We build machining centres and rent them to job shops by the month. The machines are moved often, run hard by strangers and hosed down between hires. We need an AC servo motor with a holding brake and an absolute encoder for their feed axes, some of them vertical. After a power cut the axis must stay put and still know its position. Our fitters must be able to change the encoder with the motor still on the machine. No cooling air is supplied.

The machine fixes these faces:

- **Mounting:** 174 mm square flange, four M12 screws on a 200 mm circle, pilot 114.3 h6, 3.2 mm high. Apart from the sockets on top and their seats, nothing may stand outside the flange's square.
- **Shaft:** 1:10 taper, 32 mm at its large end, 22 mm ahead of the flange and 58 mm long; 7 x 7 x 25 key; M20 x 1.5 thread ending 102 mm ahead.
- **Cables:** MIL-DTL-5015 sockets, 22-22 (power, 46 A), 10SL-3 (brake) and 20-29 (encoder). The cabinet gives 200 V three-phase, 90 V DC for the brake, 5 V, and 6 V from a battery.

| Need | Target or limit |
|---|---|
| Torque | 22 N m at stall, 66 N m peak |
| Output | 3 kW at 1,500 rpm; 2,000 rpm top speed |
| Torque ripple | 5 % of rated at most |
| Holding without power | 33 N m or more, free play 0.5° at most |
| Position | 65,536 counts a turn; turns counted while off |
| Shaft load limits | 4,400 N across at mid-key, 1,300 N along |
| Bearing life | 10,000 h at 1,500 rpm under 2,200 N across |
| Length behind flange face | 430 mm at most |
| Mass | 42 kg at most |
| Sealing | IP65 |
| Factory cost | 700 US dollars at most |
| Volume | 3,000 a year |

## Design

**What the loads ask for**

Two load cases size the frame. The first is 66 N m of peak torque. The second is 4,400 N across the taper, 45 mm ahead of the flange. With bearing centres 19.5 and 323 mm behind the flange, the front bearing carries 4,400 x (1 + 64.5 / 303.5) = 5.3 kN and the rear one 0.9 kN. The front bearing is therefore the large one and also locates the shaft. The rear one floats against a wave spring.

**Getting 22 N m into 430 mm**

A cast casing round the stator is the familiar layout. An 8 mm wall would cut the stack from 172 to 156 mm across. At the same current density and flux density, torque per length goes with the cube of the width, so a 155 mm stack would grow to about 208 mm and the motor to 453 mm. I leave the casing out: the laminations are the outer wall, and heat leaves straight from the steel. They are octagons, 172 across flats, with flats facing the flange's corners. An M12 socket head on the 200 circle reaches in to 91 mm from the axis, and the body there ends at about 86.5.

Eight 10 mm bars in the octagon's corners are welded to a steel ring at each end of the stack. Four M5 screws from the front and four from the rear enter alternate bars. Peak torque puts 66 / 0.086 = 770 N on a joint. Four screws at 6 kN each and a friction of 0.15 hold 3.6 kN.

For the rotor, neodymium would give the shortest motor, but the cost limit points to ferrite. Ferrite tiles on the surface offer each pole at most 41 x 150 mm of magnet, or 2.7 mWb at 0.44 T. Blocks set like spokes feed each pole from both sides: 2 x 28 x 150 mm, or 3.7 mWb before leakage. Tiles would also need a bandage in the air gap. I take sixteen plain blocks, 28 x 14 x 75, in two packs. I estimate 2.27 mWb a pole across a 0.7 mm gap.

There are eight poles and 24 slots. Each phase has four coils of 28 turns in series, so 12.5 A gives 1.5 x 4 x 112 x 0.00227 x 17.7 = 27 N m before stagger and heat. Stagger leaves 0.966 of that, and 75 K of warming leaves the ferrite 0.85, so I expect 22.1 warm. That takes 151 mm of pole sheets; 140 mm would give 20.5 and miss the 22. At 1,500 rpm the winding generates about 189 V between lines, and 32 turns would generate 216. Even 189 is too near 200 for the winding's own drop, so the amplifier must weaken the field from a little below that speed. Two 1.3 mm wires in hand carry 4.7 A/mm². Copper loss is about 230 W, and I expect the frame near 95 °C.

One slot per pole and phase cogs badly if nothing is done. The two rotor packs therefore stand 7.5° apart, which is half a slot. The same sheet, turned over, makes both. The pole faces also bulge, so the gap opens toward their edges.

**Holding a vertical axis**

Eight springs press a lined disc between an armature and a fixed plate. Each spring gives 162 N (48 N/mm x 3.4 mm). Two faces at 52 mm mean radius give 2 x 0.28 x 1,300 x 0.052 = 38 N m. One face would give 19, which is too little.

Free play comes from two places. The disc has 0.1 mm on a spline of 32 mm radius, or 0.18°. If the armature slid on plain M5 screws in 5.5 mm holes at 63 mm radius, it would add 0.45° and miss the limit. It slides on turned spacers with 0.15 mm of play, which adds 0.14°.

The brake could sit at the rear, but its coil gives off 33 W and the encoder there is already hot. I put it in the front housing. The space is tight: its rear face ends 2.1 mm short of the winding's paper, so the plate's screws are countersunk. Notches in armature and plate let the mounting screws pass, so the brake is built, gauged and tested on the bench and fitted as a unit.

**Shaft and front end**

The seal needs a track larger than the 32 mm taper, so it runs on 35. The front bearing slides over that track, which makes its bore 40: a 6208. The shaft is C45. Its highest nominal bending stress is at the 35 mm shoulder: 4,400 N x 50.5 mm on 4,209 mm³, or 53 MPa. Between the bearings it bows less than 0.1 mm of the 0.7 mm gap.

The bearing goes in from the flange side, after the housing and brake have been lowered over the rotor. A retainer with six M4 screws clamps it; 1,300 N of pull is 217 N a screw. A rubber-covered steel disc, 105 mm across, closes that opening and carries the lip seal.

The rotor core sits on a stepped seat, 40 mm at the front and 36 at the rear, so each end plate is pressed only over its last few millimetres. The front plate alone grips with about 110 N m when cold (83 MPa over 4.3 mm, at a friction of 0.12). Near 95 °C the stainless plates loosen, but the two together still hold some 140, over twice the peak. A tab in the sheets keys the poles to the shaft.

**Encoder**

The encoder is a self-contained unit behind the rear bracket: two small bearings, a glass disc and two boards. A cross slider drives it, and steel leaves hold each tongue against one flank, so the slider's clearance never shows as lost counts. The 6 V battery feeds the turn counter through a small regulator. The counter is a magnetic chip under the main board, 1.6 mm from the magnet in the encoder shaft's end. At its die, 2 mm from that magnet of 6 x 3 mm and 1 T, the field is 1,000 / 4 x (5 / 5.83 - 2 / 3.61) = 76 mT, and such a chip needs some 30. A controller and a line driver on the same board send counts and turns to the amplifier. Under the red cap are two plugs and four M4 screws, and the unit comes off to the rear.

**Making it**

At 3,000 motors a year the two kinds of sheet come to 1.8 million pieces, so both are stamped in progressive dies. The front housing and rear bracket are gravity die cast in A356, with draft on the walls and 1.5 mm of stock on the turned faces. Pressure dies would cost more, and their porosity is a risk in a sealed housing. Iron is out on mass: the two castings weigh about 4 kg in aluminium, and iron would add 7. The way for the brake leads is cored, which keeps the receptacle pad from becoming a heavy lump.

The air gap depends on the welded stator running true. After welding, the stator goes on a mandrel in its bore, and the rings' spigots and faces are turned from there. Bearings, lip seal, receptacles, magnets, code disc and chips are bought.

**Leads, assembly and service**

Three power leads rise from the rear end turns to their socket on the rear bracket; a fourth earths the bracket. The brake's leads loop beside it to a socket directly above. The encoder harness has a loop long enough to lift the cap and reach the plugs. A thermostat on the winding reports through the encoder.

The rotor stands upright on a tube under the shoulder behind its stub, so the front bearing's press force bypasses the rear bearing. The housing with its brake comes down over it, then the front bearing, circlip and retainer. Stator, rear bracket, seal, encoder and cap follow. Two feet under the rear bracket, level with the flange's lower edge, let the motor stand on a bench.

**Check against the brief**

- Torque, 22 and 66 N m: both to be tested. I expect 27 x 0.966 x 0.85 = 22.1 warm. That leaves nothing for an error in the 2.27 mWb, so the flux must be measured before the stack's length is released. I expect the peak at 42 A, within the socket's 46 A.
- 3 kW at 1,500 rpm needs 19 N m: to be tested, as is 2,000 rpm.
- Ripple: to be tested; I expect 3 %.
- Holding: to be tested; I expect 38 N m at a friction of 0.28. Free play: met, 0.18 + 0.14 = 0.32° of 0.5°.
- Position: counts and turns to be tested, once the controller's program is written. The disc and its chip give 65,536 counts, and the turn counter gets 76 mT where it needs some 30.
- Shaft loads: along, met, 217 N a screw where even a class 4.8 M4 bears 2.7 kN. Across, not shown: 53 MPa leaves out the notches. Shoulder and circlip groove are drawn with sharp roots; they need radii and a fatigue sum before the shaft is released.
- Bearing life: met for fatigue. The front bearing sees 2.7 kN, and (32.5 / 2.7)³ million turns is about 20,000 h, where 10,000 is asked. The grease's life near 95 °C isn't shown; the bearing maker must give it.
- Length: met, 400 of 430 mm. Flange square: met, body and feet reach 87 mm at most. Mounting: met, 174 mm square, 200 circle, pilot 114.3 x 3.2. Shaft: met, 1:10 from 32 over 58 mm, key 7 x 7 x 25, M20 x 1.5 to 102 mm. Sockets: met, 22-22, 10SL-3, 20-29.
- Mass: to be tested. The usual figure for this frame size is 35 kg, but my sum of the pieces is about 40; a scale must settle it.
- IP65: to be tested.
- Encoder change on the machine: met in layout, but the new unit's pole offset must be measured and stored.
- Cost: not costed; to be summed against 700 dollars before tools are ordered. Ferrite, the missing casing and one sheet for both packs serve it.

Some weak spots stay open. The brake coil pulls an estimated 1,600 N against 1,300 N of spring, and wear widens its gap, so it is for holding and not for routine stops. How wide a gap the warm coil can close must be worked out, and the coil strengthened if wear can pass it. Power cuts will still make it catch moving axes, and a worn brake can drop a vertical one: at every start the machine's control must load the closed brake to 33 N m and, if it slips, lower the axis and lock it out. No motor may go on a vertical axis until the control does this. Changing the brake means pulling the front bearing, which is workshop work. The encoder's plugs are rated for 105 °C and its opto chip for 110 °C, only some 10 and 15 above the expected frame temperature. That is in 20 °C air; at 30 °C the plugs have no margin, so plugs and chip with higher ratings must replace them. The bare stack relies on varnish and paint, so chipped paint must be touched up between hires. The buyer hasn't yet agreed to this or to the control's brake test.

design.py (build123d, millimetres) builds the pieces and their assembly, and ends with product, the parts list, where each made piece names the folder of its shop programs. Its other words: bodies: what moves as one, the first standing still; joins: how the copies of a body hold; joints: a tree, each at 0 in the pose drawn; after: joints that move first; stops: copies that meet at the end of a range; springs: their two ends; cables: drawn only; order: each copy with the way it comes from, and how far; show: about six seconds of the product at work; in_place: wound, tied or threaded where it sits; yearly: how many are made in a year; spec: the ratings, loads, sizes and flows of such a product; drives: what moves each axis. Part 1 of 3:

FILE: design.py
"""AC servo motor, 22 N m, with holding brake and absolute optical encoder.

Pieces are drawn in the motor's frame: z runs along the shaft, from the flange face to the rear, and y points up.
"""

import math
from functools import cache

from build123d import *


# ---- Flange: 174 square, pilot 114.3 h6, four M12 bolts on 200, the standard face of this frame size
FLANGE = 174
FLANGE_T = 12
FLANGE_R = 14
FLANGE_PARTING = 3
MOUNT_R, MOUNT_HOLE, MOUNT_SINK = 100, 13.5, 16
PILOT_D, PILOT_H = 114.3, 3.2
PILOT_RELIEF_D, PILOT_RELIEF = 123, 0.3
AXIS_HEIGHT = FLANGE / 2

# ---- Octagonal body, and its stations behind the flange face
BODY_FLAT = 86  # from the axis
BODY_R = 8
FRONT_END = 80
RING_T = 20
STACK_L = 155
STACK_START = FRONT_END + RING_T
STACK_END = STACK_START + STACK_L
REAR_START = STACK_END + RING_T
REAR_END = 347
CAP_END = 400
BAR_R = 86  # eight bars, in the corners
FRONT_SCREW_AT, REAR_BOLT_AT = 67.5, 22.5  # each set takes every other bar
FRONT_SCREW_BORE, FRONT_SCREW_SEAT = 11, 6.5
NOTCH_D, NOTCH_DEPTH = 14, 4
REAR_BOLT_SEAT = 336
CLEAR = {2: 2.2, 3: 3.4, 4: 4.5, 5: 5.5, 6: 6.6}  # clearance holes
PITCH = {2: 0.4, 3: 0.5, 4: 0.7, 5: 0.8, 6: 1}
LEAD_IN = 0.5
PIN_D, PIN_SEAT, PIN_HOLE = 3, 2.98, 3.1  # dowels that clock the castings to the stator and the encoder to its bracket
STACK_PIN_R, STACK_PIN_L, STACK_PIN_IN = 82, 10, 6
ENC_PIN_R, ENC_PIN_AT, ENC_PIN_L, ENC_PIN_IN = 26, 90, 8, 5

# ---- Castings
STOCK = 1.5  # for machining
DRAFT, ROOM_DRAFT, CORE_DRAFT = 1, 1.5, 2
FRONT_FLAT = 86.6
ROOM_D = 153
SPIGOT_D, SPIGOT_H, SPIGOT_PLAY, RECESS_DEPTH = 156, 3, 0.04, 3.5
CHANNEL_W, CHANNEL_START, CHANNEL_FLOOR = 24, 12.5, 82.5
BLEND = 1.5  # at the roots of the pads and along the channel's floor
BRAKE_PAD, BRAKE_PAD_Z, BRAKE_PAD_TOP = 26.5, 64.5, 93.5
BRAKE_WAY_L = BRAKE_PAD_TOP + STOCK - ROOM_D / 2 + 3  # from the cast pad into the brake's room
POWER_PAD, POWER_PAD_Z, POWER_PAD_TOP = 41.5, 321, 101
FRONT_FLOOR, FRONT_BOSS_D, FRONT_POCKET_D, FRONT_RIB = 34, 112, 148, 14
REAR_FLOOR, REAR_BOSS_D, REAR_RIB, REAR_RIB_H = 340, 78, 6, 16
FOOT_X, FOOT_Z, FOOT_D = 55, 321, 18
REGISTER_D, ENCODER_Z = 148, 349.5
EARTH_R, EARTH_AT, EARTH_Z, EARTH_BOSS_D = 58, 67.5, 328, 13
GROMMET_R, GROMMET_AT, GROMMET_HOLE, GROMMET_PANEL, GROMMET_BORE = 60, 112.5, 8, 3, 3.5
GROMMET_WELL_D = 16

# ---- Bearings (bore, outside, width) and seals
FRONT_BEARING, FRONT_BEARING_Z = (40, 80, 18), 10.5  # 6208, locates the shaft
REAR_BEARING, REAR_BEARING_Z = (30, 62, 16), 315  # 6206, floats
FRONT_SHOULDER_D = 72
REAR_SEAT_D = REAR_BEARING[1] + 0.02  # G6, so that the ring slides
WAVE_OD, WAVE_ID, WAVE_T, WAVE_H = 61.6, 52.3, 0.7, 2.8  # free height 5.5
WAVE_SEAT = REAR_BEARING_Z + REAR_BEARING[2] + WAVE_H
RETAINER_OD, RETAINER_ID, RETAINER_T, RETAINER_SCREW_R = 100, 72, 4, 45
RETAINER_SEAT = FRONT_BEARING_Z + 0.15  # the outer ring stands proud, so that the retainer clamps it
SEAL_DISC_D, SEAL_DISC_END = 105, 5
SEAL_SKIN, SEAL_SQUEEZE, SEAL_INSERT_T = 1.2, 0.6, 1
SEAL_INSERT_END = SEAL_DISC_END - 0.5  # the rubber meets the shoulder first
SEAL_RINGS = (33, 37, 43, 47)
SEAL_MARKS, SEAL_MARK, SEAL_MARK_AT = ((35, 10), (45, 12)), (4.5, 3.5), 26  # radius and count, size, angle: left by the pins that carry the insert
LIP_SEAL = (35, 52, 6)  # its spring side faces the machine's oil
GARTER_D, GARTER_R, GARTER_Z = 1.4, 19.7, 4  # from the seal's back
SEAL_INSERT_Z = SEAL_SKIN - PILOT_H
SEAL_CUP_FLOOR, SEAL_CUP_HOLE, SEAL_CUP_CORNER = 5.2, 46, 0.5  # seat to DIN 3760: 52 H8, straight for 5.2

# ---- Shaft: taper 1:10 from 32, thread M20 x 1.5, key 7 x 7
SHAFT_TIP = -102
THREAD_D, THREAD_PITCH, THREAD_RELIEF_D, THREAD_RELIEF_W = 20, 1.5, 17.8, 3
TAPER_D, TAPER_START, TAPER_END = 32, -80, -22
TAPER_SMALL_D = TAPER_D - (TAPER_END - TAPER_START) / 10
SEAL_CONE = (-7, -3.5)
JOURNAL_START = 5.5
KEY_W, KEY_L, KEY_Z, KEY_FLOOR = 7, 25, -45, 10.5
KEYWAY_W, KEYWAY_CORNER = KEY_W - 0.03, 3  # P9
KEYWAY_L = KEY_L + 2 * KEYWAY_CORNER + 0.2  # its round ends lie beyond the square key
CENTRE_D = 6.5
HUB_SHRINK, PLATE_GRIP, BEARING_GRIP = 0.05, 0.04, 0.01  # interference of the brake hub, the rotor plates and the inner rings (k5)
NECK_D, HUB_BORE, COLLAR_D, TAIL_D, STUB_D = 46.5, 47, 52, 35, 20
FRONT_PLATE_BORE, CORE_BORE, END_PLATE_BORE, CORE_PLAY = 40, 38, 36, 0.04  # stepped, so that both plates grip only in the last 6 mm
TAB_W, TAB_R, TAB_WAY_W, TAB_WAY_FLOOR, TAB_WAY_CORNER = 4, 17.8, 4.1, 17.6, 1.5  # the core's key, which ties the poles to the encoder's slot
JOURNAL_D, REAR_JOURNAL_D = FRONT_BEARING[0] + BEARING_GRIP, REAR_BEARING[0] + BEARING_GRIP
HUB_SEAT_D, CORE_SEAT_D = HUB_BORE + HUB_SHRINK, CORE_BORE - CORE_PLAY
FRONT_LAND_D, REAR_LAND_D = FRONT_PLATE_BORE + PLATE_GRIP, END_PLATE_BORE + PLATE_GRIP
SHAFT_END, DRIVE_SLOT_W, DRIVE_SLOT_DEPTH = 339, 4, 5.5
FRONT_CLIP = dict(groove=37.5, slot=1.85, t=1.75, lug=6, back=4.4, hole=2.5, wide=5, gap=5.6)  # DIN 471 40
NUT_AF, NUT_H = 30, 16
LOCK_WASHER_OD, LOCK_WASHER_ID, LOCK_WASHER_T, LOCK_WASHER_RISE = 33.8, 20.2, 5.1, 3.5  # JIS B 1251 no. 2
NUT_Z = TAPER_START - LOCK_WASHER_T - LOCK_WASHER_RISE

# ---- Stator: 24 slots, 8 poles, 4 coils of 28 turns a phase, in star; 2.27 mWb a pole gives 22 N m warm at 12.5 A, and 66 N m at 42 A
SHEET_T = 0.5
SHEETS = round(STACK_L / SHEET_T)
STATOR_BORE = 106
SLOTS, SLOT_MOUTH, SLOT_TOP, SLOT_CENTRE, SLOT_R = 24, 2.5, 55, 69, 6
BAR_D, BAR_HOLE, BAR_SETBACK, BAR_THREAD = 10, 10.1, 0.5, 19
BAR_L = REAR_START - FRONT_END - 2 * BAR_SETBACK
RING_BORE, WELD_SINK, WELD_BEVEL = 152, 12, 1.5
LINER_T, LINER_PLAY, LINER_CUFF = 0.25, 0.05, 4
LINER_L = STACK_L + 2 * LINER_CUFF
WEDGE_T, WEDGE_W = 1, 7.7
# The end turns lie in two tiers, 10 x 13 for 74 mm2 of copper, with paper between all phases and toward the rings
COIL_SPAN, COIL_RISE, GATHER_RISE, END_TURN_RISE, END_TURN_H = 45, 4.5, 10.5, 11, 24
INNER_TIER, OUTER_TIER, TIER_W, BAND = 59.6, 70, 10, 6.3  # BAND: half the angle that a coil's side takes in its tier
TIER_COILS = 6  # in each tier
PHASES = {"U": 90, "V": 120, "W": 60}  # angle of its first slot
PAPER_T, PAPER_PLAY, PAPER_SEAM, PAPER_H = 0.3, 0.05, 2, 25
END_TURN_Z = STACK_END + END_TURN_H
SPLICE_AT = 322.5

# ---- Rotor: ferrite spokes in two packs of one-piece sheets, half a slot apart: cogging 1.4 % and ripple 3 % of the rated torque
POLES = 8
ROTOR_D = 104.6  # a gap of 0.7
STAGGER = 90 / SLOTS  # of each pack's poles from the rods; the rear pack lies turned over
POLE_ROOT, POLE_TIP, HOOK_GAP = 25.5, 50, 5.8  # along and beside a magnet's middle plane
POLE_RING_R, POLE_RIB_W, POLE_RIB_END = 20.5, 0.8, 25  # ribs, thin enough to saturate, tie the poles to the ring on the shaft
MAGNET_T, MAGNET_W, MAGNET_R, MAGNET_PLAY, MAGNET_END_PLAY = 14, 28, 34.6, 0.15, 0.5
ROD_D, ROD_R, ROD_HOLE, ROD_SEAT, ROD_PROUD = 8, 40, 8.1, 7.97, 3
END_PLATE_D, END_PLATE_T = 98, 6
CENTRE_DISC_D, CENTRE_DISC_BORE, CENTRE_DISC_T = 100, 38.5, 4
ROD_GUIDE = ROD_D + 0.02  # reamed in the centre disc, which keeps the rods from bowing outward
POLE_STACK_L = (STACK_L - CENTRE_DISC_T) / 2  # each pack is stacked to this height, within half a sheet
POLE_SHEETS = round(POLE_STACK_L / SHEET_T)
MAGNET_L = POLE_STACK_L - MAGNET_END_PLAY
CORE_START, CORE_END = STACK_START - END_PLATE_T, STACK_END + END_PLATE_T
ROD_L = CORE_END - CORE_START + 2 * ROD_PROUD

# ---- Brake: 8 springs x 162 N, two faces at radius 52, so 38 N m at a friction of 0.28, and 0.3 degrees of play
BRAKE_D, BRAKE_BORE, BRAKE_Z, BRAKE_L = 142, 52, 31, 24
BRAKE_PLAY = 0.1  # in its register
GROOVE_ID, GROOVE_OD, GROOVE_DEPTH = 82, 110, 18
LEAD_SLOT_W, LEAD_SLOT_DEPTH = 8, 9
BRAKE_SCREW_R, BRAKE_SCREW_BORE, BRAKE_SCREW_SINK = 63, 11, 6.5
SPACER_AT, DOWEL_AT = 30, 60
DOWEL_D, DOWEL_SEAT, DOWEL_L, DOWEL_IN = 4, 3.98, 12, 7
SPRINGS, SPRING_R, SPRING_POCKET_D, SPRING_POCKET_DEPTH = 8, 33.5, 9.5, 19
SPRING_OD, SPRING_WIRE, SPRING_COILS, SPRING_FREE = 9, 1.8, 6, 22.7
AIR_GAP = 0.3  # set by the spacers' length and gauged on the bench; the warm coil pulls 1,600 N across it
SPRING_FITTED = SPRING_POCKET_DEPTH + AIR_GAP
ARMATURE_T, BRAKE_PLATE_T, BRAKE_PLATE_BORE = 5.8, 4.8, 76
DISC_D, DISC_T, LINING_ID, LINING_T = 114, 3, 94, 2
ARMATURE_HOLE, SPACER_PLAY, SPACER_BORE, SPACER_SEAT_D, SPACER_SEAT = 10, 0.15, 5.3, 9.9, 2
SPACER_D = ARMATURE_HOLE - SPACER_PLAY
ACCESS_W = 11.5  # notches that let the body screws pass, so that the brake goes in and out as a unit
SPLINE_MODULE, SPLINE_TEETH, SPLINE_PLAY = 2, 32, 0.1
HUB_Z, HUB_L = 62, 14
POLE_FACE_Z = BRAKE_Z + BRAKE_L
ARMATURE_Z = POLE_FACE_Z + AIR_GAP
DISC_Z = ARMATURE_Z + ARMATURE_T + LINING_T
BRAKE_PLATE_Z = DISC_Z + DISC_T + LINING_T
SPACER_L = BRAKE_PLATE_Z - POLE_FACE_Z + SPACER_SEAT

# ---- Cap
GASKET_T, GASKET_FITTED, GASKET_FLAT = 2, 1.3, 84  # closed-cell nitrile foam
CAP_STOP_D = 9  # the screws clamp these bosses to the bracket, which sets the squeeze
CAP_START = REAR_END + GASKET_FITTED
CAP_RIM_FLAT, CAP_RIM_T = 84.5, 4
CAP_FLAT, CAP_WALL, CAP_DRAFT = 82, 3, 1.5
FLUTE_AT_R, FLUTE_R = 86, 8.5
CAP_SCREW_R = 84
SIGNAL_PAD, SIGNAL_PAD_Z, SIGNAL_PAD_TOP = 39, 376, 86.5
INSERT_D, INSERT_L, INSERT_BOSS_D = 4, 4, 9

# ---- Box receptacles to MIL-DTL-5015: shells 10SL (5/8-24), 22 (1 3/8-18) and 20 (1 1/4-18)
BRAKE_SHELL = dict(flange=25.4, holes=18.26, thread=15.9, pitch=1.06, barrel=14.3, bore=11.5, tail=15.9, way=17.5, pin=1.6, rings=((2.7, 3),))
POWER_SHELL = dict(flange=41.3, holes=31.75, thread=34.9, pitch=1.41, barrel=17, bore=29, tail=31.8, way=34, pin=3.6, rings=((7.5, 4),))
SIGNAL_SHELL = dict(flange=38.1, holes=29.36, thread=31.75, pitch=1.41, barrel=19, bore=25.8, tail=28.6, pin=1.6, rings=((9.5, 11), (4.6, 6)))
SHELL_FLANGE_T, SHELL_TAIL, SHELL_GASKET_T, SHELL_GASKET_FITTED, CRIMP_BARREL = 2.5, 7, 1, 0.8, 4
SHELL_SHOULDER, SHELL_KEY_W, SHELL_PLAY = 0.5, 1.5, 0.1  # the insert goes in from behind

# ---- Encoder, from its base at ENCODER_Z
ENC_D, ENC_WALL, ENC_FLOOR, ENC_H, ENC_STOCK = 76, 3, 3.5, 27, 0.5
ENC_SPIGOT_D, ENC_SPIGOT_H, ENC_BOSS_D, ENC_SHOULDER_D = 30, 3, 29, 19.5
ENC_EAR_R, ENC_EAR_W, ENC_POST_R, ENC_POST_D = 43.5, 11, 33, 7.5
ENC_BEARING, ENC_BEARING_Z = (10, 22, 6), 1  # a pair of 6900
ENC_WAVE = (21.6, 17.8, 0.3, 1.2)  # outside, inside, thickness, fitted height; 1.9 free, it pushes the outer rings apart with 30 N
ENC_BEARING_PITCH = ENC_BEARING[2] + ENC_WAVE[3]
ENC_BOSS_H = ENC_BEARING_Z + ENC_BEARING_PITCH + ENC_BEARING[2]
ENC_CLIP = dict(groove=9.6, slot=1.1, t=1, lug=3.3, back=1.8, hole=1.5, wide=3, gap=2.4)  # DIN 471 10
ENC_SHAFT_START, ENC_SHAFT_END, ENC_COLLAR_D, ENC_HUB_D, ENC_CENTRE_D = -6.5, 23, 12.5, 19, 5.5
CODE_DISC_D, CODE_DISC_BORE, CODE_DISC_T, CODE_DISC_Z, TRACK_R = 52, 10, 1, 16.5, 22  # its chrome tracks face the reticle
CODE_DISC_FLAT, CODE_DISC_PLAY = 4.4, 0.1  # the flat clocks it, and the play lets its tracks be centred before it is bonded
TURN_MAGNET_D, TURN_MAGNET_H, TURN_MAGNET_IN = 6, 3, 1.5
BOARD_T, MAIN_BOARD_D = 1.6, 75
LAMP_D, LAMP_H, LAMP_PITCH = 7, 7.5, 2.54
SENSOR, RETICLE, READ_GAP = (5, 7, 0.9), (4, 6, 0.5), 0.25
DETECTOR_W, DETECTOR_H, DETECTOR_Y, DETECTOR_R = 34, 15.5, -23.25, 4
DETECTOR_SCREW_X, DETECTOR_SCREW_Y = 13.5, -25.5  # outside the disc, so that the board can be aligned to the tracks
DETECTOR_Z = CODE_DISC_Z - READ_GAP - RETICLE[2] - SENSOR[2] - BOARD_T
LINK_Y, LINK_PINS, LINK_PIN_D, LINK_TAIL = -28.7, 8, 0.6, 1  # its pins pass the disc's rim
HEADER_PITCH, HEADER_HOLE = 2, 0.8
HEADER_Y, SIGNAL_HEADER, THERMOSTAT_HEADER = 29, (3.5, 8), (-10, 2)  # x of the middle, ways
HEADER_H, HEADER_DEPTH, PLUG_END = 4.8, 6.25, 8.5
COVER_H, COVER_WALL, COVER_FLAT = 13, 2, 27.5  # the plugs lie in the open, outside its flat
COUPLING_D, COUPLING_T, TONGUE_L, COUPLING_PLAY = 18, 2.5, 16, 0.2
LEAF_SPAN, LEAF_W, LEAF_T, LEAF_BEND_R = 13, 2.5, 0.3, 3
LEAF_FLOOR, LEAF_PRELOAD, LEAF_LIP = 0.2, 0.35, 0.8  # each leaf holds its tongue on one flank with 8 N, or 35 N mm against the encoder's 13
MAIN_BOARD_TOP = ENC_H + BOARD_T
TURN_COUNTER = (4, 4, 0.9)  # under the main board, 1.6 from the turn magnet
CONTROLLER, LINE_DRIVER, BATTERY_REGULATOR = (7, 7, 1.4), (5, 4, 1.7), (3, 1.6, 1.1)  # on the main board, inside the cover

# ---- Labels on the top flat: width, length, corner radius, station
LABEL_T = 0.1
WARNING_LABEL, RATING_LABEL = (63, 66, 5, 154), (52, 48, 1, 251)


# ================================================================ outlines


def polar(radius, angle):
    return radius * math.cos(math.radians(angle)), radius * math.sin(math.radians(angle))


def angles(count, start=0):
    return [start + 360 * k / count for k in range(count)]


def circle_of(radius, count, start=0):
    return [polar(radius, angle) for angle in angles(count, start)]


def square_of(side):
    return [(i * side / 2, j * side / 2) for i in (-1, 1) for j in (-1, 1)]


def station(z):
    """The plane across the shaft at z."""
    return Plane.XY.offset(z)


def deck(y, z):
    """The level plane at height y, centred over station z."""
    return Plane(origin=(0, y, z), x_dir=(1, 0, 0), z_dir=(0, 1, 0))


def half_section(points):
    """What a revolve about z turns: points are radius and z."""
    with BuildSketch(Plane.XZ) as section:
        Polygon(*points, align=None)
    return section.sketch


def bored(profile):
    """The room inside a bore's profile."""
    return half_section([(0, profile[0][1]), *profile, (0, profile[-1][1])])


def octagon(flat, z=0, radius=BODY_R):
    with BuildSketch(station(z)) as outline:
        RegularPolygon(flat, 8, major_radius=False, rotation=22.5)
        fillet(outline.vertices(), radius)
    return outline.sketch


def pad(side, top, z, depth):
    """A square receptacle pad that widens downward by the draft."""
    with BuildPart() as block:
        with BuildSketch(deck(top - depth, z)):
            root = side + 2 * depth * math.tan(math.radians(DRAFT))
            RectangleRounded(root, root, 2.5)
        extrude(amount=depth, taper=DRAFT)
    return block.part


def blend(builder):
    """Rounds the edges where the pad just added meets the casting."""
    fillet(builder.edges(Select.NEW), BLEND)


def slot_outline(inset, top=SLOT_TOP):
    """A pear-shaped stator slot on +x, between teeth with parallel flanks."""
    lean, radius = math.radians(180 / SLOTS), SLOT_R - inset
    x, y = SLOT_CENTRE - radius * math.sin(lean), radius * math.cos(lean)
    neck = y - (x - top) * math.tan(lean)
    with BuildSketch() as slot:
        with BuildLine():
            Polyline((x, y), (top, neck), (top, -neck), (x, -y))
            ThreePointArc((x, -y), (SLOT_CENTRE + radius, 0), (x, y))
        make_face()
    return slot.sketch


def spline_outline(root, tip, play):
    """Involute teeth, 20 degrees, thicker than nominal by play."""
    pitch = SPLINE_MODULE * SPLINE_TEETH / 2
    base = pitch * math.cos(math.radians(20))

    def half_angle(radius):
        roll = math.acos(min(base / radius, 1))
        return math.degrees((math.pi * SPLINE_MODULE / 2 + play) / (2 * pitch) + math.tan(math.radians(20)) - math.radians(20) - math.tan(roll) + roll)

    step, radii = 360 / SPLINE_TEETH, (root, pitch, tip)
    with BuildSketch() as teeth:
        with BuildLine():
            for k in range(SPLINE_TEETH):
                rise = [polar(r, k * step - half_angle(r)) for r in radii]
                fall = [polar(r, k * step + half_angle(r)) for r in reversed(radii)]
                ThreePointArc(*rise)
                Line(rise[-1], fall[0])
                ThreePointArc(*fall)
                Line(fall[-1], polar(root, (k + 1) * step - half_angle(root)))
        make_face()
    return teeth.sketch


def cap_outline(inset, z):
    """The cap's octagon with a flute at each corner, where a key reaches the screws."""
    with BuildSketch(station(z)) as outline:
        RegularPolygon(CAP_FLAT - inset, 8, major_radius=False, rotation=22.5)
        with PolarLocations(FLUTE_AT_R, 8, 22.5):
            Circle(FLUTE_R + inset, mode=Mode.SUBTRACT)
        fillet(outline.vertices(), max(CAP_WALL + 0.5 - inset, 2))
    return outline.sketch


# ================================================================ housings

FRONT_BEARING_END = FRONT_BEARING_Z + FRONT_BEARING[2]
FRONT_BORES = [  # seal disc, retainer, bearing, shoulder
    (SEAL_DISC_D / 2 + 0.5, -PILOT_H), (SEAL_DISC_D / 2, 1 - PILOT_H), (SEAL_DISC_D / 2, SEAL_DISC_END),
    (RETAINER_OD / 2 + 0.3, SEAL_DISC_END), (RETAINER_OD / 2 + 0.3, RETAINER_SEAT),
    (FRONT_BEARING[1] / 2 + LEAD_IN, RETAINER_SEAT), (FRONT_BEARING[1] / 2, RETAINER_SEAT + LEAD_IN), (FRONT_BEARING[1] / 2, FRONT_BEARING_END),
    (FRONT_SHOULDER_D / 2, FRONT_BEARING_END), (FRONT_SHOULDER_D / 2, FRONT_FLOOR + 1),
]
FRONT_FACE = [  # pilot, relief, mounting face
    (PILOT_D / 2 - 0.8, -PILOT_H), (PILOT_D / 2, 0.8 - PILOT_H), (PILOT_D / 2, PILOT_RELIEF),
    (PILOT_RELIEF_D / 2, 0), (FLANGE * 0.7, 0),
]
BRAKE_REGISTER = [(BRAKE_D / 2 + 0.7, FRONT_FLOOR + 0.2), (BRAKE_D / 2, FRONT_FLOOR - LEAD_IN), (BRAKE_D / 2, BRAKE_Z)]
REAR_BORES = [  # bearing with wave spring, encoder's spigot
    (REAR_SEAT_D / 2 + 1, REAR_BEARING_Z - 2), (REAR_SEAT_D / 2, REAR_BEARING_Z - 1), (REAR_SEAT_D / 2, WAVE_SEAT),
    (ENC_SPIGOT_D / 2, WAVE_SEAT), (ENC_SPIGOT_D / 2, ENCODER_Z + STOCK + 1),
]
REAR_FACE = [(REGISTER_D / 2 - LEAD_IN, ENCODER_Z), (REGISTER_D / 2, ENCODER_Z - LEAD_IN), (REGISTER_D / 2, REAR_END), (BODY_FLAT + 10, REAR_END)]
# Tapped holes: thread and its full depth; each is drilled 4 pitches deeper
RETAINER_TAP, BRAKE_TAP, PAD_TAP, CAP_TAP, ENCODER_TAP, EARTH_TAP = (4, 10), (6, 15), (3, 8), (5, 12), (4, 8.5), (4, 8.5)
SPACER_TAP, POST_TAP, DETECTOR_TAP = (5, 14), (3, 7), (2, 5.5)


def recess(z, way):
    """The recess that centres a casting on a stack ring; way is the direction into the casting."""
    return [(SPIGOT_D / 2 + LEAD_IN, z), (SPIGOT_D / 2, z + way * LEAD_IN), (SPIGOT_D / 2, z + way * RECESS_DEPTH)]


def drilled_depth(tap):
    return tap[1] + 4 * PITCH[tap[0]]


@cache
def tapped(size, thread):
    """A blind tapped hole below z = 0, with the rest of its drilling and the drill's point."""
    core, depth = (size - PITCH[size]) / 2, drilled_depth((size, thread))
    with BuildPart() as hole:
        revolve(half_section([(0, 0), (size / 2, 0), (size / 2, -thread), (core, -thread), (core, -depth), (0, -depth - core * math.tan(math.radians(20)))]), Axis.Z)
    return hole.part


def facing_front(z):
    """The station at z for features that are extruded toward the front; x and y stay as they are in symmetric patterns."""
    return Plane(origin=(0, 0, z), x_dir=(1, 0, 0), z_dir=(0, 0, -1))


def from_front(points, z):
    return [Location((x, y, z), (180, 0, 0)) for x, y in points]


def from_rear(points, z):
    return [Location((x, y, z)) for x, y in points]


def from_top(shell, y, z):
    """The four screws of a receptacle."""
    return [deck(y, z).location * Pos(*corner) for corner in square_of(shell["holes"])]


def front_casting():
    brake_pad = pad(BRAKE_PAD, BRAKE_PAD_TOP + STOCK, BRAKE_PAD_Z, 15)
    with BuildPart() as foot:  # the pad where it stands on the channel's floor
        with BuildSketch(deck(CHANNEL_FLOOR, BRAKE_PAD_Z)):
            Rectangle(2 * BRAKE_PAD, 2 * BRAKE_PAD)
        extrude(amount=-5)
        add(brake_pad)
        blend(foot)
    with BuildPart() as channel:  # in front of the brake pad
        with BuildSketch(deck(CHANNEL_FLOOR, (CHANNEL_START + BRAKE_PAD_Z) / 2)):
            RectangleRounded(CHANNEL_W, BRAKE_PAD_Z - CHANNEL_START, 2)
        extrude(amount=6, taper=-8)
        fillet(channel.faces().sort_by(Axis.Y)[0].edges(), BLEND)
        add(foot.part, mode=Mode.SUBTRACT)
    with BuildPart() as casting:
        with BuildSketch(station(FLANGE_PARTING)) as flange:
            RectangleRounded(FLANGE, FLANGE, FLANGE_R)
        extrude(amount=FLANGE_T - FLANGE_PARTING, taper=CORE_DRAFT)
        fillet(casting.faces().sort_by(Axis.Z)[-1].edges(), 3)
        extrude(flange.sketch, amount=-FLANGE_PARTING - STOCK, taper=20)
        with BuildSketch(facing_front(-STOCK)):
            Circle(PILOT_D / 2 + STOCK)
        extrude(amount=PILOT_H, taper=CORE_DRAFT)
        extrude(octagon(FRONT_FLAT, FLANGE_T - 4, BODY_R + 2), amount=FRONT_END + STOCK - FLANGE_T + 4, taper=DRAFT)
        add(brake_pad)
        blend(casting)
        add(channel.part, mode=Mode.SUBTRACT)
        with BuildSketch(facing_front(FRONT_END + STOCK)):  # the brake's room
            Circle(ROOM_D / 2)
        extrude(amount=FRONT_END + STOCK - FRONT_FLOOR, taper=ROOM_DRAFT, mode=Mode.SUBTRACT)
        with BuildSketch(deck(BRAKE_PAD_TOP + STOCK, BRAKE_PAD_Z)):  # the way for the brake leads is cored, so that the pad freezes with its wall
            Circle(BRAKE_SHELL["way"] / 2)
        extrude(amount=-BRAKE_WAY_L, taper=CORE_DRAFT, mode=Mode.SUBTRACT)
        with BuildSketch(facing_front(FRONT_FLOOR)) as pockets:  # six ribs tie the bearing boss to the wall
            Circle(FRONT_POCKET_D / 2)
            Circle(FRONT_BOSS_D / 2, mode=Mode.SUBTRACT)
            with PolarLocations(BRAKE_SCREW_R, 6):
                Rectangle(30, FRONT_RIB, mode=Mode.SUBTRACT)
            fillet(pockets.vertices(), 5)
        extrude(amount=FRONT_FLOOR - FLANGE_T, taper=CORE_DRAFT, mode=Mode.SUBTRACT)
        fillet([e for f in casting.faces().filter_by(Plane.XY) if abs(f.center().Z - FLANGE_T) < 0.01 and f.center().length < ROOM_D / 2 for e in f.edges()], 3)
        mouth, seat, neck = RETAINER_OD / 2 - 1, FRONT_BEARING[1] / 2 - 1.2, FRONT_SHOULDER_D / 2 - 1.2  # the cored bore
        revolve(bored([(mouth + 0.5, -PILOT_H - STOCK), (mouth, FRONT_BEARING_Z - STOCK), (seat, FRONT_BEARING_Z - STOCK), (seat - 0.7, FRONT_BEARING_END - STOCK),
                       (neck, FRONT_BEARING_END - STOCK), (neck - 0.3, FRONT_FLOOR)]), Axis.Z, mode=Mode.SUBTRACT)
    return casting.part


def make_front_housing():
    with BuildPart() as housing:
        add(front_casting())
        revolve(half_section([(0, -10), (0, -PILOT_H), *FRONT_FACE, (FRONT_FACE[-1][0], -10)]), Axis.Z, mode=Mode.SUBTRACT)
        revolve(bored(FRONT_BORES), Axis.Z, mode=Mode.SUBTRACT)
        revolve(bored([(FLANGE, FRONT_END + 5), (FLANGE, FRONT_END), *recess(FRONT_END, -1)]), Axis.Z, mode=Mode.SUBTRACT)
        revolve(bored(BRAKE_REGISTER), Axis.Z, mode=Mode.SUBTRACT)
        with Locations(*from_front(circle_of(MOUNT_R, 4, 45), 0)):
            CounterSinkHole(MOUNT_HOLE / 2, MOUNT_SINK / 2, FLANGE_T + 1, 90)
        with Locations(*from_front(circle_of(BAR_R, 4, FRONT_SCREW_AT), 0)):
            CounterBoreHole(CLEAR[5] / 2, FRONT_SCREW_BORE / 2, FRONT_SCREW_SEAT)
        with BuildSketch(station(FRONT_END)):  # notches over the four bars that the rear bolts use
            with PolarLocations(BAR_R, 4, REAR_BOLT_AT):
                Circle(NOTCH_D / 2)
        extrude(amount=-NOTCH_DEPTH, mode=Mode.SUBTRACT)
        with Locations(*from_front(circle_of(RETAINER_SCREW_R, 6), RETAINER_SEAT)):
            add(tapped(*RETAINER_TAP), mode=Mode.SUBTRACT)
        with Locations(*from_rear(circle_of(BRAKE_SCREW_R, 3), BRAKE_Z)):
            add(tapped(*BRAKE_TAP), mode=Mode.SUBTRACT)
        with Locations(*from_rear([polar(BRAKE_SCREW_R, DOWEL_AT)], BRAKE_Z)):
            Hole(DOWEL_SEAT / 2, DOWEL_IN + 1)
        with Locations((STACK_PIN_R, 0, FRONT_END)):
            Hole(PIN_HOLE / 2, STACK_PIN_L - STACK_PIN_IN + 1)
        with BuildSketch(deck(BRAKE_PAD_TOP, BRAKE_PAD_Z)):
            Rectangle(BRAKE_PAD + 2, BRAKE_PAD + 2)
        extrude(amount=2, mode=Mode.SUBTRACT)
        with Locations(*from_top(BRAKE_SHELL, BRAKE_PAD_TOP, BRAKE_PAD_Z)):
            add(tapped(*PAD_TAP), mode=Mode.SUBTRACT)
    return housing.part


def rear_casting():
    start, boss_start = REAR_START - STOCK, REAR_BEARING_Z - 2 - STOCK
    with BuildPart() as room:
        with BuildSketch(station(start)):
            Circle(ROOM_D / 2)
        extrude(amount=REAR_FLOOR - start, taper=ROOM_DRAFT)
        with BuildSketch(facing_front(REAR_FLOOR)):  # the bearing boss
            Circle(REAR_BOSS_D / 2 + 1)
        extrude(amount=REAR_FLOOR - boss_start, taper=CORE_DRAFT, mode=Mode.SUBTRACT)
        fillet(room.faces().sort_by(Axis.Z)[-1].edges(), 4)
        with BuildSketch(facing_front(REAR_FLOOR + 1)):  # ribs
            with PolarLocations((REAR_BOSS_D + ROOM_D) / 4, 4, 45):
                Rectangle((ROOM_D - REAR_BOSS_D) / 2 + 6, REAR_RIB + 1)
        extrude(amount=REAR_RIB_H + 1, taper=CORE_DRAFT, mode=Mode.SUBTRACT)
        with BuildSketch(facing_front(REAR_FLOOR + 1)):  # the earth boss
            with Locations(polar(EARTH_R, -EARTH_AT)):
                Circle(EARTH_BOSS_D / 2)
        extrude(amount=REAR_FLOOR + 2 - EARTH_Z, taper=CORE_DRAFT, mode=Mode.SUBTRACT)
    with BuildPart() as casting:
        extrude(octagon(BODY_FLAT, start), amount=REAR_END + STOCK - start, taper=DRAFT)
        with BuildSketch(station(REAR_END + STOCK)):
            Circle(REGISTER_D / 2 + STOCK)
        extrude(amount=ENCODER_Z - REAR_END, taper=CORE_DRAFT)
        add(pad(POWER_PAD, POWER_PAD_TOP + 1, POWER_PAD_Z, 20))
        blend(casting)
        with BuildSketch(Plane.XZ.offset(AXIS_HEIGHT - 32)):
            with Locations((-FOOT_X, FOOT_Z), (FOOT_X, FOOT_Z)):
                Circle(FOOT_D / 2 + 1)
        extrude(amount=32, taper=CORE_DRAFT)
        fillet([e for f in casting.faces().group_by(Axis.Y)[0] for e in f.edges()], 2)
        add(room.part, mode=Mode.SUBTRACT)
        with BuildSketch(deck(ROOM_D / 2 - 6, POWER_PAD_Z)):  # the cored way for the power leads
            Circle(POWER_SHELL["way"] / 2 - 1)
        extrude(amount=POWER_PAD_TOP + 8 - ROOM_D / 2, taper=-CORE_DRAFT, mode=Mode.SUBTRACT)
        seat, neck = REAR_BEARING[1] / 2 - 1.2, ENC_SPIGOT_D / 2 - 1.2  # the cored bore
        revolve(bored([(seat, boss_start), (seat - 0.8, WAVE_SEAT - STOCK), (neck, WAVE_SEAT - STOCK), (neck - 0.7, ENCODER_Z + STOCK)]), Axis.Z, mode=Mode.SUBTRACT)
    return casting.part


def make_rear_bracket():
    with BuildPart() as bracket:
        add(rear_casting())
        revolve(bored([(FLANGE, REAR_START - 5), (FLANGE, REAR_START), *recess(REAR_START, 1)]), Axis.Z, mode=Mode.SUBTRACT)
        revolve(bored([(REAR_BOSS_D / 2 + 2, REAR_BEARING_Z - 6), (REAR_BOSS_D / 2 + 2, REAR_BEARING_Z - 2), *REAR_BORES]), Axis.Z, mode=Mode.SUBTRACT)
        revolve(half_section([(0, ENCODER_Z + 5), (0, ENCODER_Z), *REAR_FACE, (REAR_FACE[-1][0], ENCODER_Z + 5)]), Axis.Z, mode=Mode.SUBTRACT)
        revolve(bored([(ENC_SPIGOT_D / 2, ENCODER_Z - LEAD_IN), (ENC_SPIGOT_D / 2 + LEAD_IN, ENCODER_Z)]), Axis.Z, mode=Mode.SUBTRACT)
        with Locations(*from_rear(circle_of(BAR_R, 4, REAR_BOLT_AT), REAR_END)):  # the counterbores open the corners
            CounterBoreHole(CLEAR[5] / 2, NOTCH_D / 2, REAR_END - REAR_BOLT_SEAT)
        with Locations(*from_rear(circle_of(CAP_SCREW_R, 4, FRONT_SCREW_AT), REAR_END)):
            add(tapped(*CAP_TAP), mode=Mode.SUBTRACT)
        with Locations(*from_rear(circle_of(ENC_EAR_R, 4, 45), ENCODER_Z)):  # over the ribs
            add(tapped(*ENCODER_TAP), mode=Mode.SUBTRACT)
        with Locations(*from_rear([polar(ENC_PIN_R, ENC_PIN_AT)], ENCODER_Z)):
            Hole(PIN_SEAT / 2, ENC_PIN_IN + 1)
        with Locations((STACK_PIN_R, 0, REAR_START)):
            Hole(PIN_HOLE / 2, STACK_PIN_L - STACK_PIN_IN + 1)
        with Locations(*from_rear([polar(GROMMET_R, GROMMET_AT)], ENCODER_Z)):
            CounterBoreHole(GROMMET_HOLE / 2, GROMMET_WELL_D / 2, ENCODER_Z - REAR_FLOOR - GROMMET_PANEL, ENCODER_Z - REAR_FLOOR + 1)
        with Locations(*from_front([polar(EARTH_R, EARTH_AT)], EARTH_Z)):
            Cylinder(EARTH_BOSS_D / 2 + 0.5, 2, align=(Align.CENTER, Align.CENTER, Align.MIN), mode=Mode.SUBTRACT)
            add(tapped(*EARTH_TAP), mode=Mode.SUBTRACT)
        with BuildSketch(deck(POWER_PAD_TOP, POWER_PAD_Z)):
            Rectangle(POWER_PAD + 2, POWER_PAD + 2)
        extrude(amount=2, mode=Mode.SUBTRACT)
        with Locations(*from_top(POWER_SHELL, POWER_PAD_TOP, POWER_PAD_Z)):
            add(tapped(*PAD_TAP), mode=Mode.SUBTRACT)
    return bracket.part


def cap_wall(depth, z):
    """The cap's drafted outline at z, depth under its outside."""
    return cap_outline(depth + (z - CAP_START - CAP_RIM_T) * math.tan(math.radians(CAP_DRAFT)), z)


def cap_room():
    with BuildPart() as room:
        loft([cap_wall(CAP_WALL, z) for z in (CAP_START, CAP_END - CAP_WALL)], ruled=True)
        fillet(room.faces().sort_by(Axis.Z)[-1].edges(), 1)
    return room.part


def make_cap():
    shoulder = CAP_START + CAP_RIM_T
    with BuildPart() as cap:
        loft([cap_wall(0, z) for z in (shoulder, CAP_END)], ruled=True)
        fillet(cap.faces().sort_by(Axis.Z)[-1].edges(), 1.8)
        extrude(octagon(CAP_RIM_FLAT, CAP_START, 6), amount=CAP_RIM_T, taper=CAP_DRAFT)
        add(pad(SIGNAL_PAD, SIGNAL_PAD_TOP, SIGNAL_PAD_Z, 7))
        add(cap_room(), mode=Mode.SUBTRACT)
        with BuildSketch(deck(SIGNAL_PAD_TOP - 12, SIGNAL_PAD_Z)) as way:  # cored to an even wall, with a boss for each insert
            Rectangle(SIGNAL_PAD - 2 * CAP_WALL, SIGNAL_PAD - 2 * CAP_WALL)
            with Locations(*square_of(SIGNAL_SHELL["holes"])):
                Circle(INSERT_BOSS_D / 2, mode=Mode.SUBTRACT)
            fillet(way.vertices(), 1)
        extrude(amount=13, taper=-DRAFT, mode=Mode.SUBTRACT)
        with Locations(*from_top(SIGNAL_SHELL, SIGNAL_PAD_TOP, SIGNAL_PAD_Z)):
            Hole(INSERT_D / 2, INSERT_L + 1.5)
        with BuildSketch(station(CAP_START)):
            with PolarLocations(CAP_SCREW_R, 4, FRONT_SCREW_AT):
                Circle(CAP_STOP_D / 2)
        extrude(amount=-GASKET_FITTED)
        with Locations(*from_rear(circle_of(CAP_SCREW_R, 4, FRONT_SCREW_AT), shoulder)):
            Hole(CLEAR[5] / 2, CAP_RIM_T + GASKET_FITTED)
    return cap.part


def make_cap_gasket():
    with BuildPart() as gasket:
        with BuildSketch():
            add(octagon(GASKET_FLAT, 0, 6))
            Circle(REGISTER_D / 2 + 0.5, mode=Mode.SUBTRACT)
            with PolarLocations(BAR_R, 8, REAR_BOLT_AT):  # it runs inside the screws and bolts
                Circle(NOTCH_D / 2, mode=Mode.SUBTRACT)
        extrude(amount=GASKET_T)
    return gasket.part


def label(width, length, radius):
    with BuildPart() as film:
        with BuildSketch():
            RectangleRounded(width, length, radius)
        extrude(amount=LABEL_T)
    return film.part


def make_warning_label():
    return label(*WARNING_LABEL[:3])


def make_rating_label():
    return label(*RATING_LABEL[:3])


# ================================================================ stator

SPIGOT_R = (SPIGOT_D - SPIGOT_PLAY) / 2
RING_OUTSIDE = [(SPIGOT_R - LEAD_IN, RING_T + SPIGOT_H), (SPIGOT_R, RING_T + SPIGOT_H - LEAD_IN), (SPIGOT_R, RING_T), (BODY_FLAT + 10, RING_T)]


def make_stator_lamination():
    with BuildPart() as lamination:
        with BuildSketch():
            add(octagon(BODY_FLAT))
            Circle(STATOR_BORE / 2, mode=Mode.SUBTRACT)
            with PolarLocations(0, SLOTS):
                add(slot_outline(0), mode=Mode.SUBTRACT)
            with PolarLocations(STATOR_BORE / 2 + 1, SLOTS):
                Rectangle(4, SLOT_MOUTH, mode=Mode.SUBTRACT)
            with PolarLocations(BAR_R, 8, 22.5):
                Circle(BAR_HOLE / 2, mode=Mode.SUBTRACT)  # closed, as after the corner seam has filled its slit
        extrude(amount=SHEET_T)
    return lamination.part


def make_stack_ring():
    """Lies on the stack with z = 0. Its spigot centres a casting; spigot and face are turned from the bore of the welded stator."""
    with BuildPart() as ring:
        extrude(octagon(BODY_FLAT), amount=RING_T)
        revolve(half_section([(0, RING_T), (0, RING_T + SPIGOT_H), *RING_OUTSIDE[:-1]]), Axis.Z)
        Hole(RING_BORE / 2)
        with Locations(*from_rear(circle_of(BAR_R, 8, 22.5), RING_T)):  # the welds lie sunk in these chamfers
            CounterSinkHole(BAR_HOLE / 2, WELD_SINK / 2, counter_sink_angle=90)
        with Locations((STACK_PIN_R, 0, RING_T)):
            Hole(PIN_SEAT / 2, STACK_PIN_IN + 1)
    return ring.part


def make_stack_bar():
    """Tapped at z = 0 only: the bars lie alternately toward the front screws and the rear bolts."""
    with BuildPart() as bar:
        Cylinder(BAR_D / 2, BAR_L, align=(Align.CENTER, Align.CENTER, Align.MIN))
        chamfer(bar.edges().filter_by(GeomType.CIRCLE), WELD_BEVEL)
        with Locations(*from_front([(0, 0)], 0)):
            add(tapped(5, BAR_THREAD), mode=Mode.SUBTRACT)
    return bar.part


def make_slot_liner():
    with BuildPart() as liner:
        with BuildSketch():
            add(slot_outline(LINER_PLAY, SLOT_TOP + 0.1))
            add(slot_outline(LINER_PLAY + LINER_T, SLOT_TOP - 1), mode=Mode.SUBTRACT)
        extrude(amount=LINER_L)
    return liner.part


def make_slot_wedge():
    with BuildPart() as wedge:
        with BuildSketch():
            Rectangle(WEDGE_W, LINER_L)
        extrude(amount=WEDGE_T)
    return wedge.part


def gathered(tier):
    """The section that a coil's side has in its tier."""
    inside, outside = tier - TIER_W / 2 + 0.1, tier + TIER_W / 2 - 0.1
    (x, y), neck = polar(outside, BAND), inside * math.tan(math.radians(BAND))
    with BuildSketch() as band:
        with BuildLine():
            Polyline((x, y), (inside, neck), (inside, -neck), (x, -y))
            ThreePointArc((x, -y), (outside, 0), (x, y))
        make_face()
    return band.sketch


def coil(tier):
    """One coil, about the stack's middle: two sides that leave their slots, gather into the tier and join its end turns."""
    cuff, neck, shoulder, nose = (STACK_L / 2 + rise for rise in (COIL_RISE, GATHER_RISE, END_TURN_RISE, END_TURN_H))
    in_slot, band, reach = slot_outline(LINER_PLAY + LINER_T, SLOT_TOP + WEDGE_T), gathered(tier), 180 / TIER_COILS
    with BuildPart() as side:
        extrude(in_slot, amount=cuff, dir=(0, 0, 1))
        loft([station(cuff) * in_slot, station(neck) * band], ruled=True)
        extrude(station(neck) * band, amount=3, dir=(0, 0, 1))
        mirror(about=Plane.XY)
    with BuildPart() as loop:
        with BuildSketch(Plane.XZ.rotated((0, 0, -reach))):
            with Locations((tier, (shoulder + nose) / 2), (tier, -(shoulder + nose) / 2)):
                RectangleRounded(TIER_W, nose - shoulder, 2)
        revolve(axis=Axis.Z, revolution_arc=2 * reach)
        with BuildSketch(Plane.YZ):
            RectangleRounded(2 * polar(tier + TIER_W / 2, reach)[1], 2 * nose + 0.2, 9)
        extrude(amount=BODY_FLAT, mode=Mode.INTERSECT)
        with PolarLocations(tier, 2, -reach, 4 * reach):  # room for the barriers
            Box(2 * TIER_W, PAPER_T, 3 * nose, mode=Mode.SUBTRACT)
        with PolarLocations(0, 2, -COIL_SPAN / 2, 2 * COIL_SPAN):
            add(side.part)
    return loop.part


def paper_band(tier, start):
    """A strip round the outside of a tier, from start beyond the stack; a narrow gap parts its ends."""
    inside = tier + TIER_W / 2 + PAPER_PLAY
    with BuildPart() as band:
        with BuildSketch(station(start)):
            Circle(inside + PAPER_T)
            Circle(inside, mode=Mode.SUBTRACT)
            Polygon((0, 0), polar(2 * inside, -PAPER_SEAM), (2 * inside, 0), align=None, mode=Mode.SUBTRACT)
        extrude(amount=PAPER_H - start)
    return band.part


def make_phase_paper():
    return paper_band(INNER_TIER, GATHER_RISE)


def make_end_turn_wrap():
    return paper_band(OUTER_TIER, LINER_CUFF)


def make_phase_barrier():
    """Stands between two neighbours in a tier."""
    with BuildPart() as barrier:
        with BuildSketch():
            Rectangle(TIER_W, PAPER_H - LINER_CUFF)
        extrude(amount=PAPER_T)
    return barrier.part


THERMOSTAT, SPLICE = (7, 18, 4), (5, 14)  # width, length, height; height, length
SLEEVE_WALL, SLEEVE_L = 1, 21  # reinforced insulation between the winding and the encoder's 5 V


def make_thermostat():
    with BuildPart() as capsule:
        Box(*THERMOSTAT, align=(Align.CENTER, Align.CENTER, Align.MIN))
        fillet(capsule.edges(), 1)
    return capsule.part


def make_thermostat_sleeve():
    """Closed at one end; the leads leave toward +y."""
    width, _, height = THERMOSTAT
    with BuildPart() as sleeve:
        with BuildSketch(Plane.XZ):
            with Locations((0, height / 2 + SLEEVE_WALL)):
                RectangleRounded(width + 2 * SLEEVE_WALL, height + 2 * SLEEVE_WALL, 1 + SLEEVE_WALL)
        extrude(amount=SLEEVE_L / 2, both=True)
        offset(amount=-SLEEVE_WALL, openings=sleeve.faces().sort_by(Axis.Y)[-1])
    return sleeve.part


def make_star_splice():
    with BuildPart() as sleeve:
        with BuildSketch(Plane.XZ):
            with Locations((0, SPLICE[0] / 2)):
                RectangleRounded(SPLICE[0] + 1, SPLICE[0], 1.8)
        extrude(amount=SPLICE[1] / 2, both=True)
    return sleeve.part


# ================================================================ shaft and rotor


def step_up(low, high, z):
    """A shoulder at z from one diameter to a larger one, with its lead-in."""
    return [(low / 2, z), (high / 2 - LEAD_IN, z), (high / 2, z + LEAD_IN)]

def step_down(high, low, z):
    return [(high / 2, z - LEAD_IN), (high / 2 - LEAD_IN, z), (low / 2, z)]


CORE_SEATS = [  # front plate, packs, end plate; a cone leads onto each
    (FRONT_LAND_D / 2, STACK_START - 1.2), (CORE_SEAT_D / 2, STACK_START - 0.2), (CORE_SEAT_D / 2, STACK_END - 2),
    (REAR_LAND_D / 2, STACK_END - 1), (REAR_LAND_D / 2, CORE_END), (TAIL_D / 2, CORE_END + 2),
]
TAB_WAY = (STACK_START - 2, CORE_END + 5)  # it runs out over the tail
SHAFT_FRONT = [  # from the tip to the collar
    (THREAD_D / 2 - 1.2, SHAFT_TIP), (THREAD_D / 2, SHAFT_TIP + 1.2),
    (THREAD_D / 2, TAPER_START), (TAPER_SMALL_D / 2 - LEAD_IN, TAPER_START), (TAPER_SMALL_D / 2 + LEAD_IN / 20, TAPER_START + LEAD_IN),
    (TAPER_D / 2, TAPER_END), (TAPER_D / 2, SEAL_CONE[0]), (LIP_SEAL[0] / 2, SEAL_CONE[1]),
    *step_up(LIP_SEAL[0], JOURNAL_D, JOURNAL_START),
    *step_up(JOURNAL_D, NECK_D, FRONT_BEARING_END),
    (NECK_D / 2, HUB_Z - 2), (HUB_SEAT_D / 2, HUB_Z - 1),
    *step_up(HUB_SEAT_D, COLLAR_D, HUB_Z + HUB_L),
]
SHAFT_REAR = [  # from the collar to the encoder's end
    *step_down(COLLAR_D, FRONT_LAND_D, CORE_START), *CORE_SEATS,
    *step_down(TAIL_D, REAR_JOURNAL_D, REAR_BEARING_Z),
    *step_down(REAR_JOURNAL_D, STUB_D, REAR_BEARING_Z + REAR_BEARING[2] + 1),
    *step_down(STUB_D, 0, SHAFT_END)[:2],
]
CENTRE_DEPTH = CENTRE_D / 2 / math.tan(math.radians(30))


def make_shaft():
    with BuildPart() as shaft:
        revolve(half_section([(0, SHAFT_TIP + CENTRE_DEPTH), (CENTRE_D / 2, SHAFT_TIP), *SHAFT_FRONT, *SHAFT_REAR, (CENTRE_D / 2, SHAFT_END), (0, SHAFT_END - CENTRE_DEPTH)]), Axis.Z)
        for floor, width, z in ((THREAD_RELIEF_D, THREAD_RELIEF_W, TAPER_START), (FRONT_CLIP["groove"], FRONT_CLIP["slot"], FRONT_BEARING_Z)):
            with BuildSketch(station(z)):
                Circle(COLLAR_D / 2)
                Circle(floor / 2, mode=Mode.SUBTRACT)
            extrude(amount=-width, mode=Mode.SUBTRACT)
        with BuildSketch(Plane.YZ.offset(KEY_FLOOR)):
            with Locations((0, KEY_Z)):
                RectangleRounded(KEYWAY_W, KEYWAY_L, KEYWAY_CORNER)
        extrude(amount=KEY_W, mode=Mode.SUBTRACT)
        with BuildSketch(Plane.YZ.offset(TAB_WAY_FLOOR)):
            with Locations((0, sum(TAB_WAY) / 2)):
                RectangleRounded(TAB_WAY_W, TAB_WAY[1] - TAB_WAY[0], TAB_WAY_CORNER)
        extrude(amount=TAB_W, mode=Mode.SUBTRACT)
        with Locations((0, 0, SHAFT_END)):  # the slot that drives the encoder
            Box(DRIVE_SLOT_W, STUB_D + 2, 2 * DRIVE_SLOT_DEPTH, mode=Mode.SUBTRACT)
    return shaft.part


def pole_faces():
    """The outside of a rotor sheet. Each pole's face bulges, for a sine-shaped field."""
    pitch, tips = 360 / POLES, [Vector(POLE_TIP, side * HOOK_GAP) for side in (1, -1)]
    with BuildSketch() as faces:
        with BuildLine():
            for pole in angles(POLES, STAGGER):
                start, end, following = tips[0].rotate(Axis.Z, pole - pitch / 2), *(tip.rotate(Axis.Z, pole + pitch / 2) for tip in tips[::-1])
                ThreePointArc(start, polar(ROTOR_D / 2, pole), end)
                Line(end, following)
        make_face()
    return faces.sketch


def magnet_pocket():
    """One pocket on +x, between two ribs; hooks at its mouth hold the magnet in."""
    flank, outer, mouth = (MAGNET_T + MAGNET_PLAY) / 2, MAGNET_R + (MAGNET_W + MAGNET_PLAY) / 2, ROTOR_D / 2
    rib = [Vector(x, -POLE_RIB_W / 2).rotate(Axis.Z, 180 / POLES) for x in (math.sqrt(POLE_RING_R**2 - POLE_RIB_W**2 / 4), POLE_RIB_END)]
    upper = [*rib, *map(Vector, [(POLE_ROOT, flank), (outer, flank), (outer, HOOK_GAP), (mouth, HOOK_GAP)])]
    lower = [Vector(p.X, -p.Y) for p in reversed(upper)]
    with BuildSketch() as pocket:
        with BuildLine():
            Polyline(*lower[::-1], *upper[::-1])
            ThreePointArc(upper[0], (POLE_RING_R, 0), lower[-1])
        make_face()
    return pocket.sketch


def keyed_bore():
    with BuildSketch() as bore:
        Circle(CORE_BORE / 2)
        with Locations((TAB_R, 0)):
            Rectangle(TAB_W, TAB_W, align=(Align.MIN, Align.CENTER), mode=Mode.SUBTRACT)
    return bore.sketch


def make_pole_lamination():
    with BuildPart() as sheet:
        with BuildSketch():
            add(pole_faces())
            add(keyed_bore(), mode=Mode.SUBTRACT)
            with PolarLocations(0, POLES, STAGGER + 180 / POLES):
                add(magnet_pocket(), mode=Mode.SUBTRACT)
            with PolarLocations(ROD_R, POLES):
                Circle(ROD_HOLE / 2, mode=Mode.SUBTRACT)
        extrude(amount=SHEET_T)
    return sheet.part


def make_magnet():
    with BuildPart() as magnet:
        Box(MAGNET_W, MAGNET_T, MAGNET_L, align=(Align.CENTER, Align.CENTER, Align.MIN))
        chamfer(magnet.edges(), LEAD_IN)
    return magnet.part


def make_rotor_rod():
    with BuildPart() as rod:
        Cylinder(ROD_D / 2, ROD_L, align=(Align.CENTER, Align.CENTER, Align.MIN))
        chamfer(rod.edges().filter_by(GeomType.CIRCLE), LEAD_IN)
    return rod.part


def rotor_plate(bore):
    """The chamfered side of the bore, at z = END_PLATE_T, faces the shaft's collar."""
    with BuildPart() as plate:
        Cylinder(END_PLATE_D / 2, END_PLATE_T, align=(Align.CENTER, Align.CENTER, Align.MIN))
        with Locations((0, 0, END_PLATE_T)):
            CounterSinkHole(bore / 2, bore / 2 + LEAD_IN, counter_sink_angle=90)
        with PolarLocations(ROD_R, POLES):
            Hole(ROD_SEAT / 2)
    return plate.part


def make_rotor_front_plate():
    return rotor_plate(FRONT_PLATE_BORE)


def make_rotor_end_plate():
    return rotor_plate(END_PLATE_BORE)


def make_centre_disc():
    with BuildPart() as disc:
        with BuildSketch():
            Circle(CENTRE_DISC_D / 2)
            Circle(CENTRE_DISC_BORE / 2, mode=Mode.SUBTRACT)
        extrude(amount=CENTRE_DISC_T)
        with PolarLocations(ROD_R, POLES):
            Hole(ROD_GUIDE / 2)
    return disc.part


# ================================================================ front bearing and seal


def make_bearing_retainer():
    with BuildPart() as retainer:
        with BuildSketch():
            Circle(RETAINER_OD / 2)
            Circle(RETAINER_ID / 2, mode=Mode.SUBTRACT)
        extrude(amount=RETAINER_T)
        with Locations(*from_rear(circle_of(RETAINER_SCREW_R, 6), RETAINER_T)):
            CounterSinkHole(CLEAR[4] / 2, SUNK_HEAD[4] / 2, counter_sink_angle=90)
    return retainer.part


def insert_section():
    """Half section of the seal disc's steel: a skirt outside, a cup for the lip seal inside."""
    t, front, skirt, cup = SEAL_INSERT_T, SEAL_INSERT_Z, SEAL_DISC_D / 2 - SEAL_SKIN, LIP_SEAL[1] / 2
    outer = [(skirt, front), (cup, front), (cup + t, SEAL_CUP_FLOOR + t)]
    inner = [(cup, SEAL_CUP_FLOOR), (cup + t, front + t), (skirt - t, front + t)]
    with BuildSketch(Plane.XZ) as section:
        Polygon((skirt, SEAL_INSERT_END), outer[0], outer[1], inner[0], (SEAL_CUP_HOLE / 2, SEAL_CUP_FLOOR), (SEAL_CUP_HOLE / 2, SEAL_CUP_FLOOR + t),
                outer[2], inner[1], inner[2], (skirt - t, SEAL_INSERT_END), align=None)
        for corners, radius in ((outer[:1], 2.5 * t), (inner[2:], 1.5 * t), (outer[1:], SEAL_CUP_CORNER + t), (inner[:2], SEAL_CUP_CORNER)):
            fillet([v for v in section.vertices() if any(math.dist((v.X, v.Y), c) < 0.01 for c in corners)], radius)
    return section.sketch


def make_seal_insert():
    with BuildPart() as insert:
        revolve(insert_section(), Axis.Z)
    return insert.part


def make_seal_disc():
    rim, skirt, cup = (SEAL_DISC_D + SEAL_SQUEEZE) / 2, SEAL_DISC_D / 2 - SEAL_SKIN, LIP_SEAL[1] / 2
    with BuildPart() as disc:
        revolve(half_section([(cup + 1.5, -PILOT_H), (rim - LEAD_IN, -PILOT_H), (rim, LEAD_IN - PILOT_H), (rim, SEAL_DISC_END - 1.5), (rim - 0.6, SEAL_DISC_END),
                              (skirt - 0.5, SEAL_DISC_END), (skirt - 0.5, 0), (skirt - 2.5, SEAL_INSERT_Z + 0.5), (cup + 1.5, SEAL_INSERT_Z + 0.5), (cup + 1, SEAL_INSERT_Z + 0.7), (cup + 1, LEAD_IN - PILOT_H)]), Axis.Z)
        add(make_seal_insert(), mode=Mode.SUBTRACT)
        for radius in SEAL_RINGS:
            revolve(half_section([(radius - 0.4, -PILOT_H), (radius + 0.4, -PILOT_H), (radius, 0.25 - PILOT_H)]), Axis.Z, mode=Mode.SUBTRACT)
        with BuildSketch(station(-PILOT_H)):
            for radius, count in SEAL_MARKS:
                with PolarLocations(radius, count, SEAL_MARK_AT):
                    Rectangle(*SEAL_MARK)
        extrude(amount=SEAL_SKIN, mode=Mode.SUBTRACT)
    return disc.part
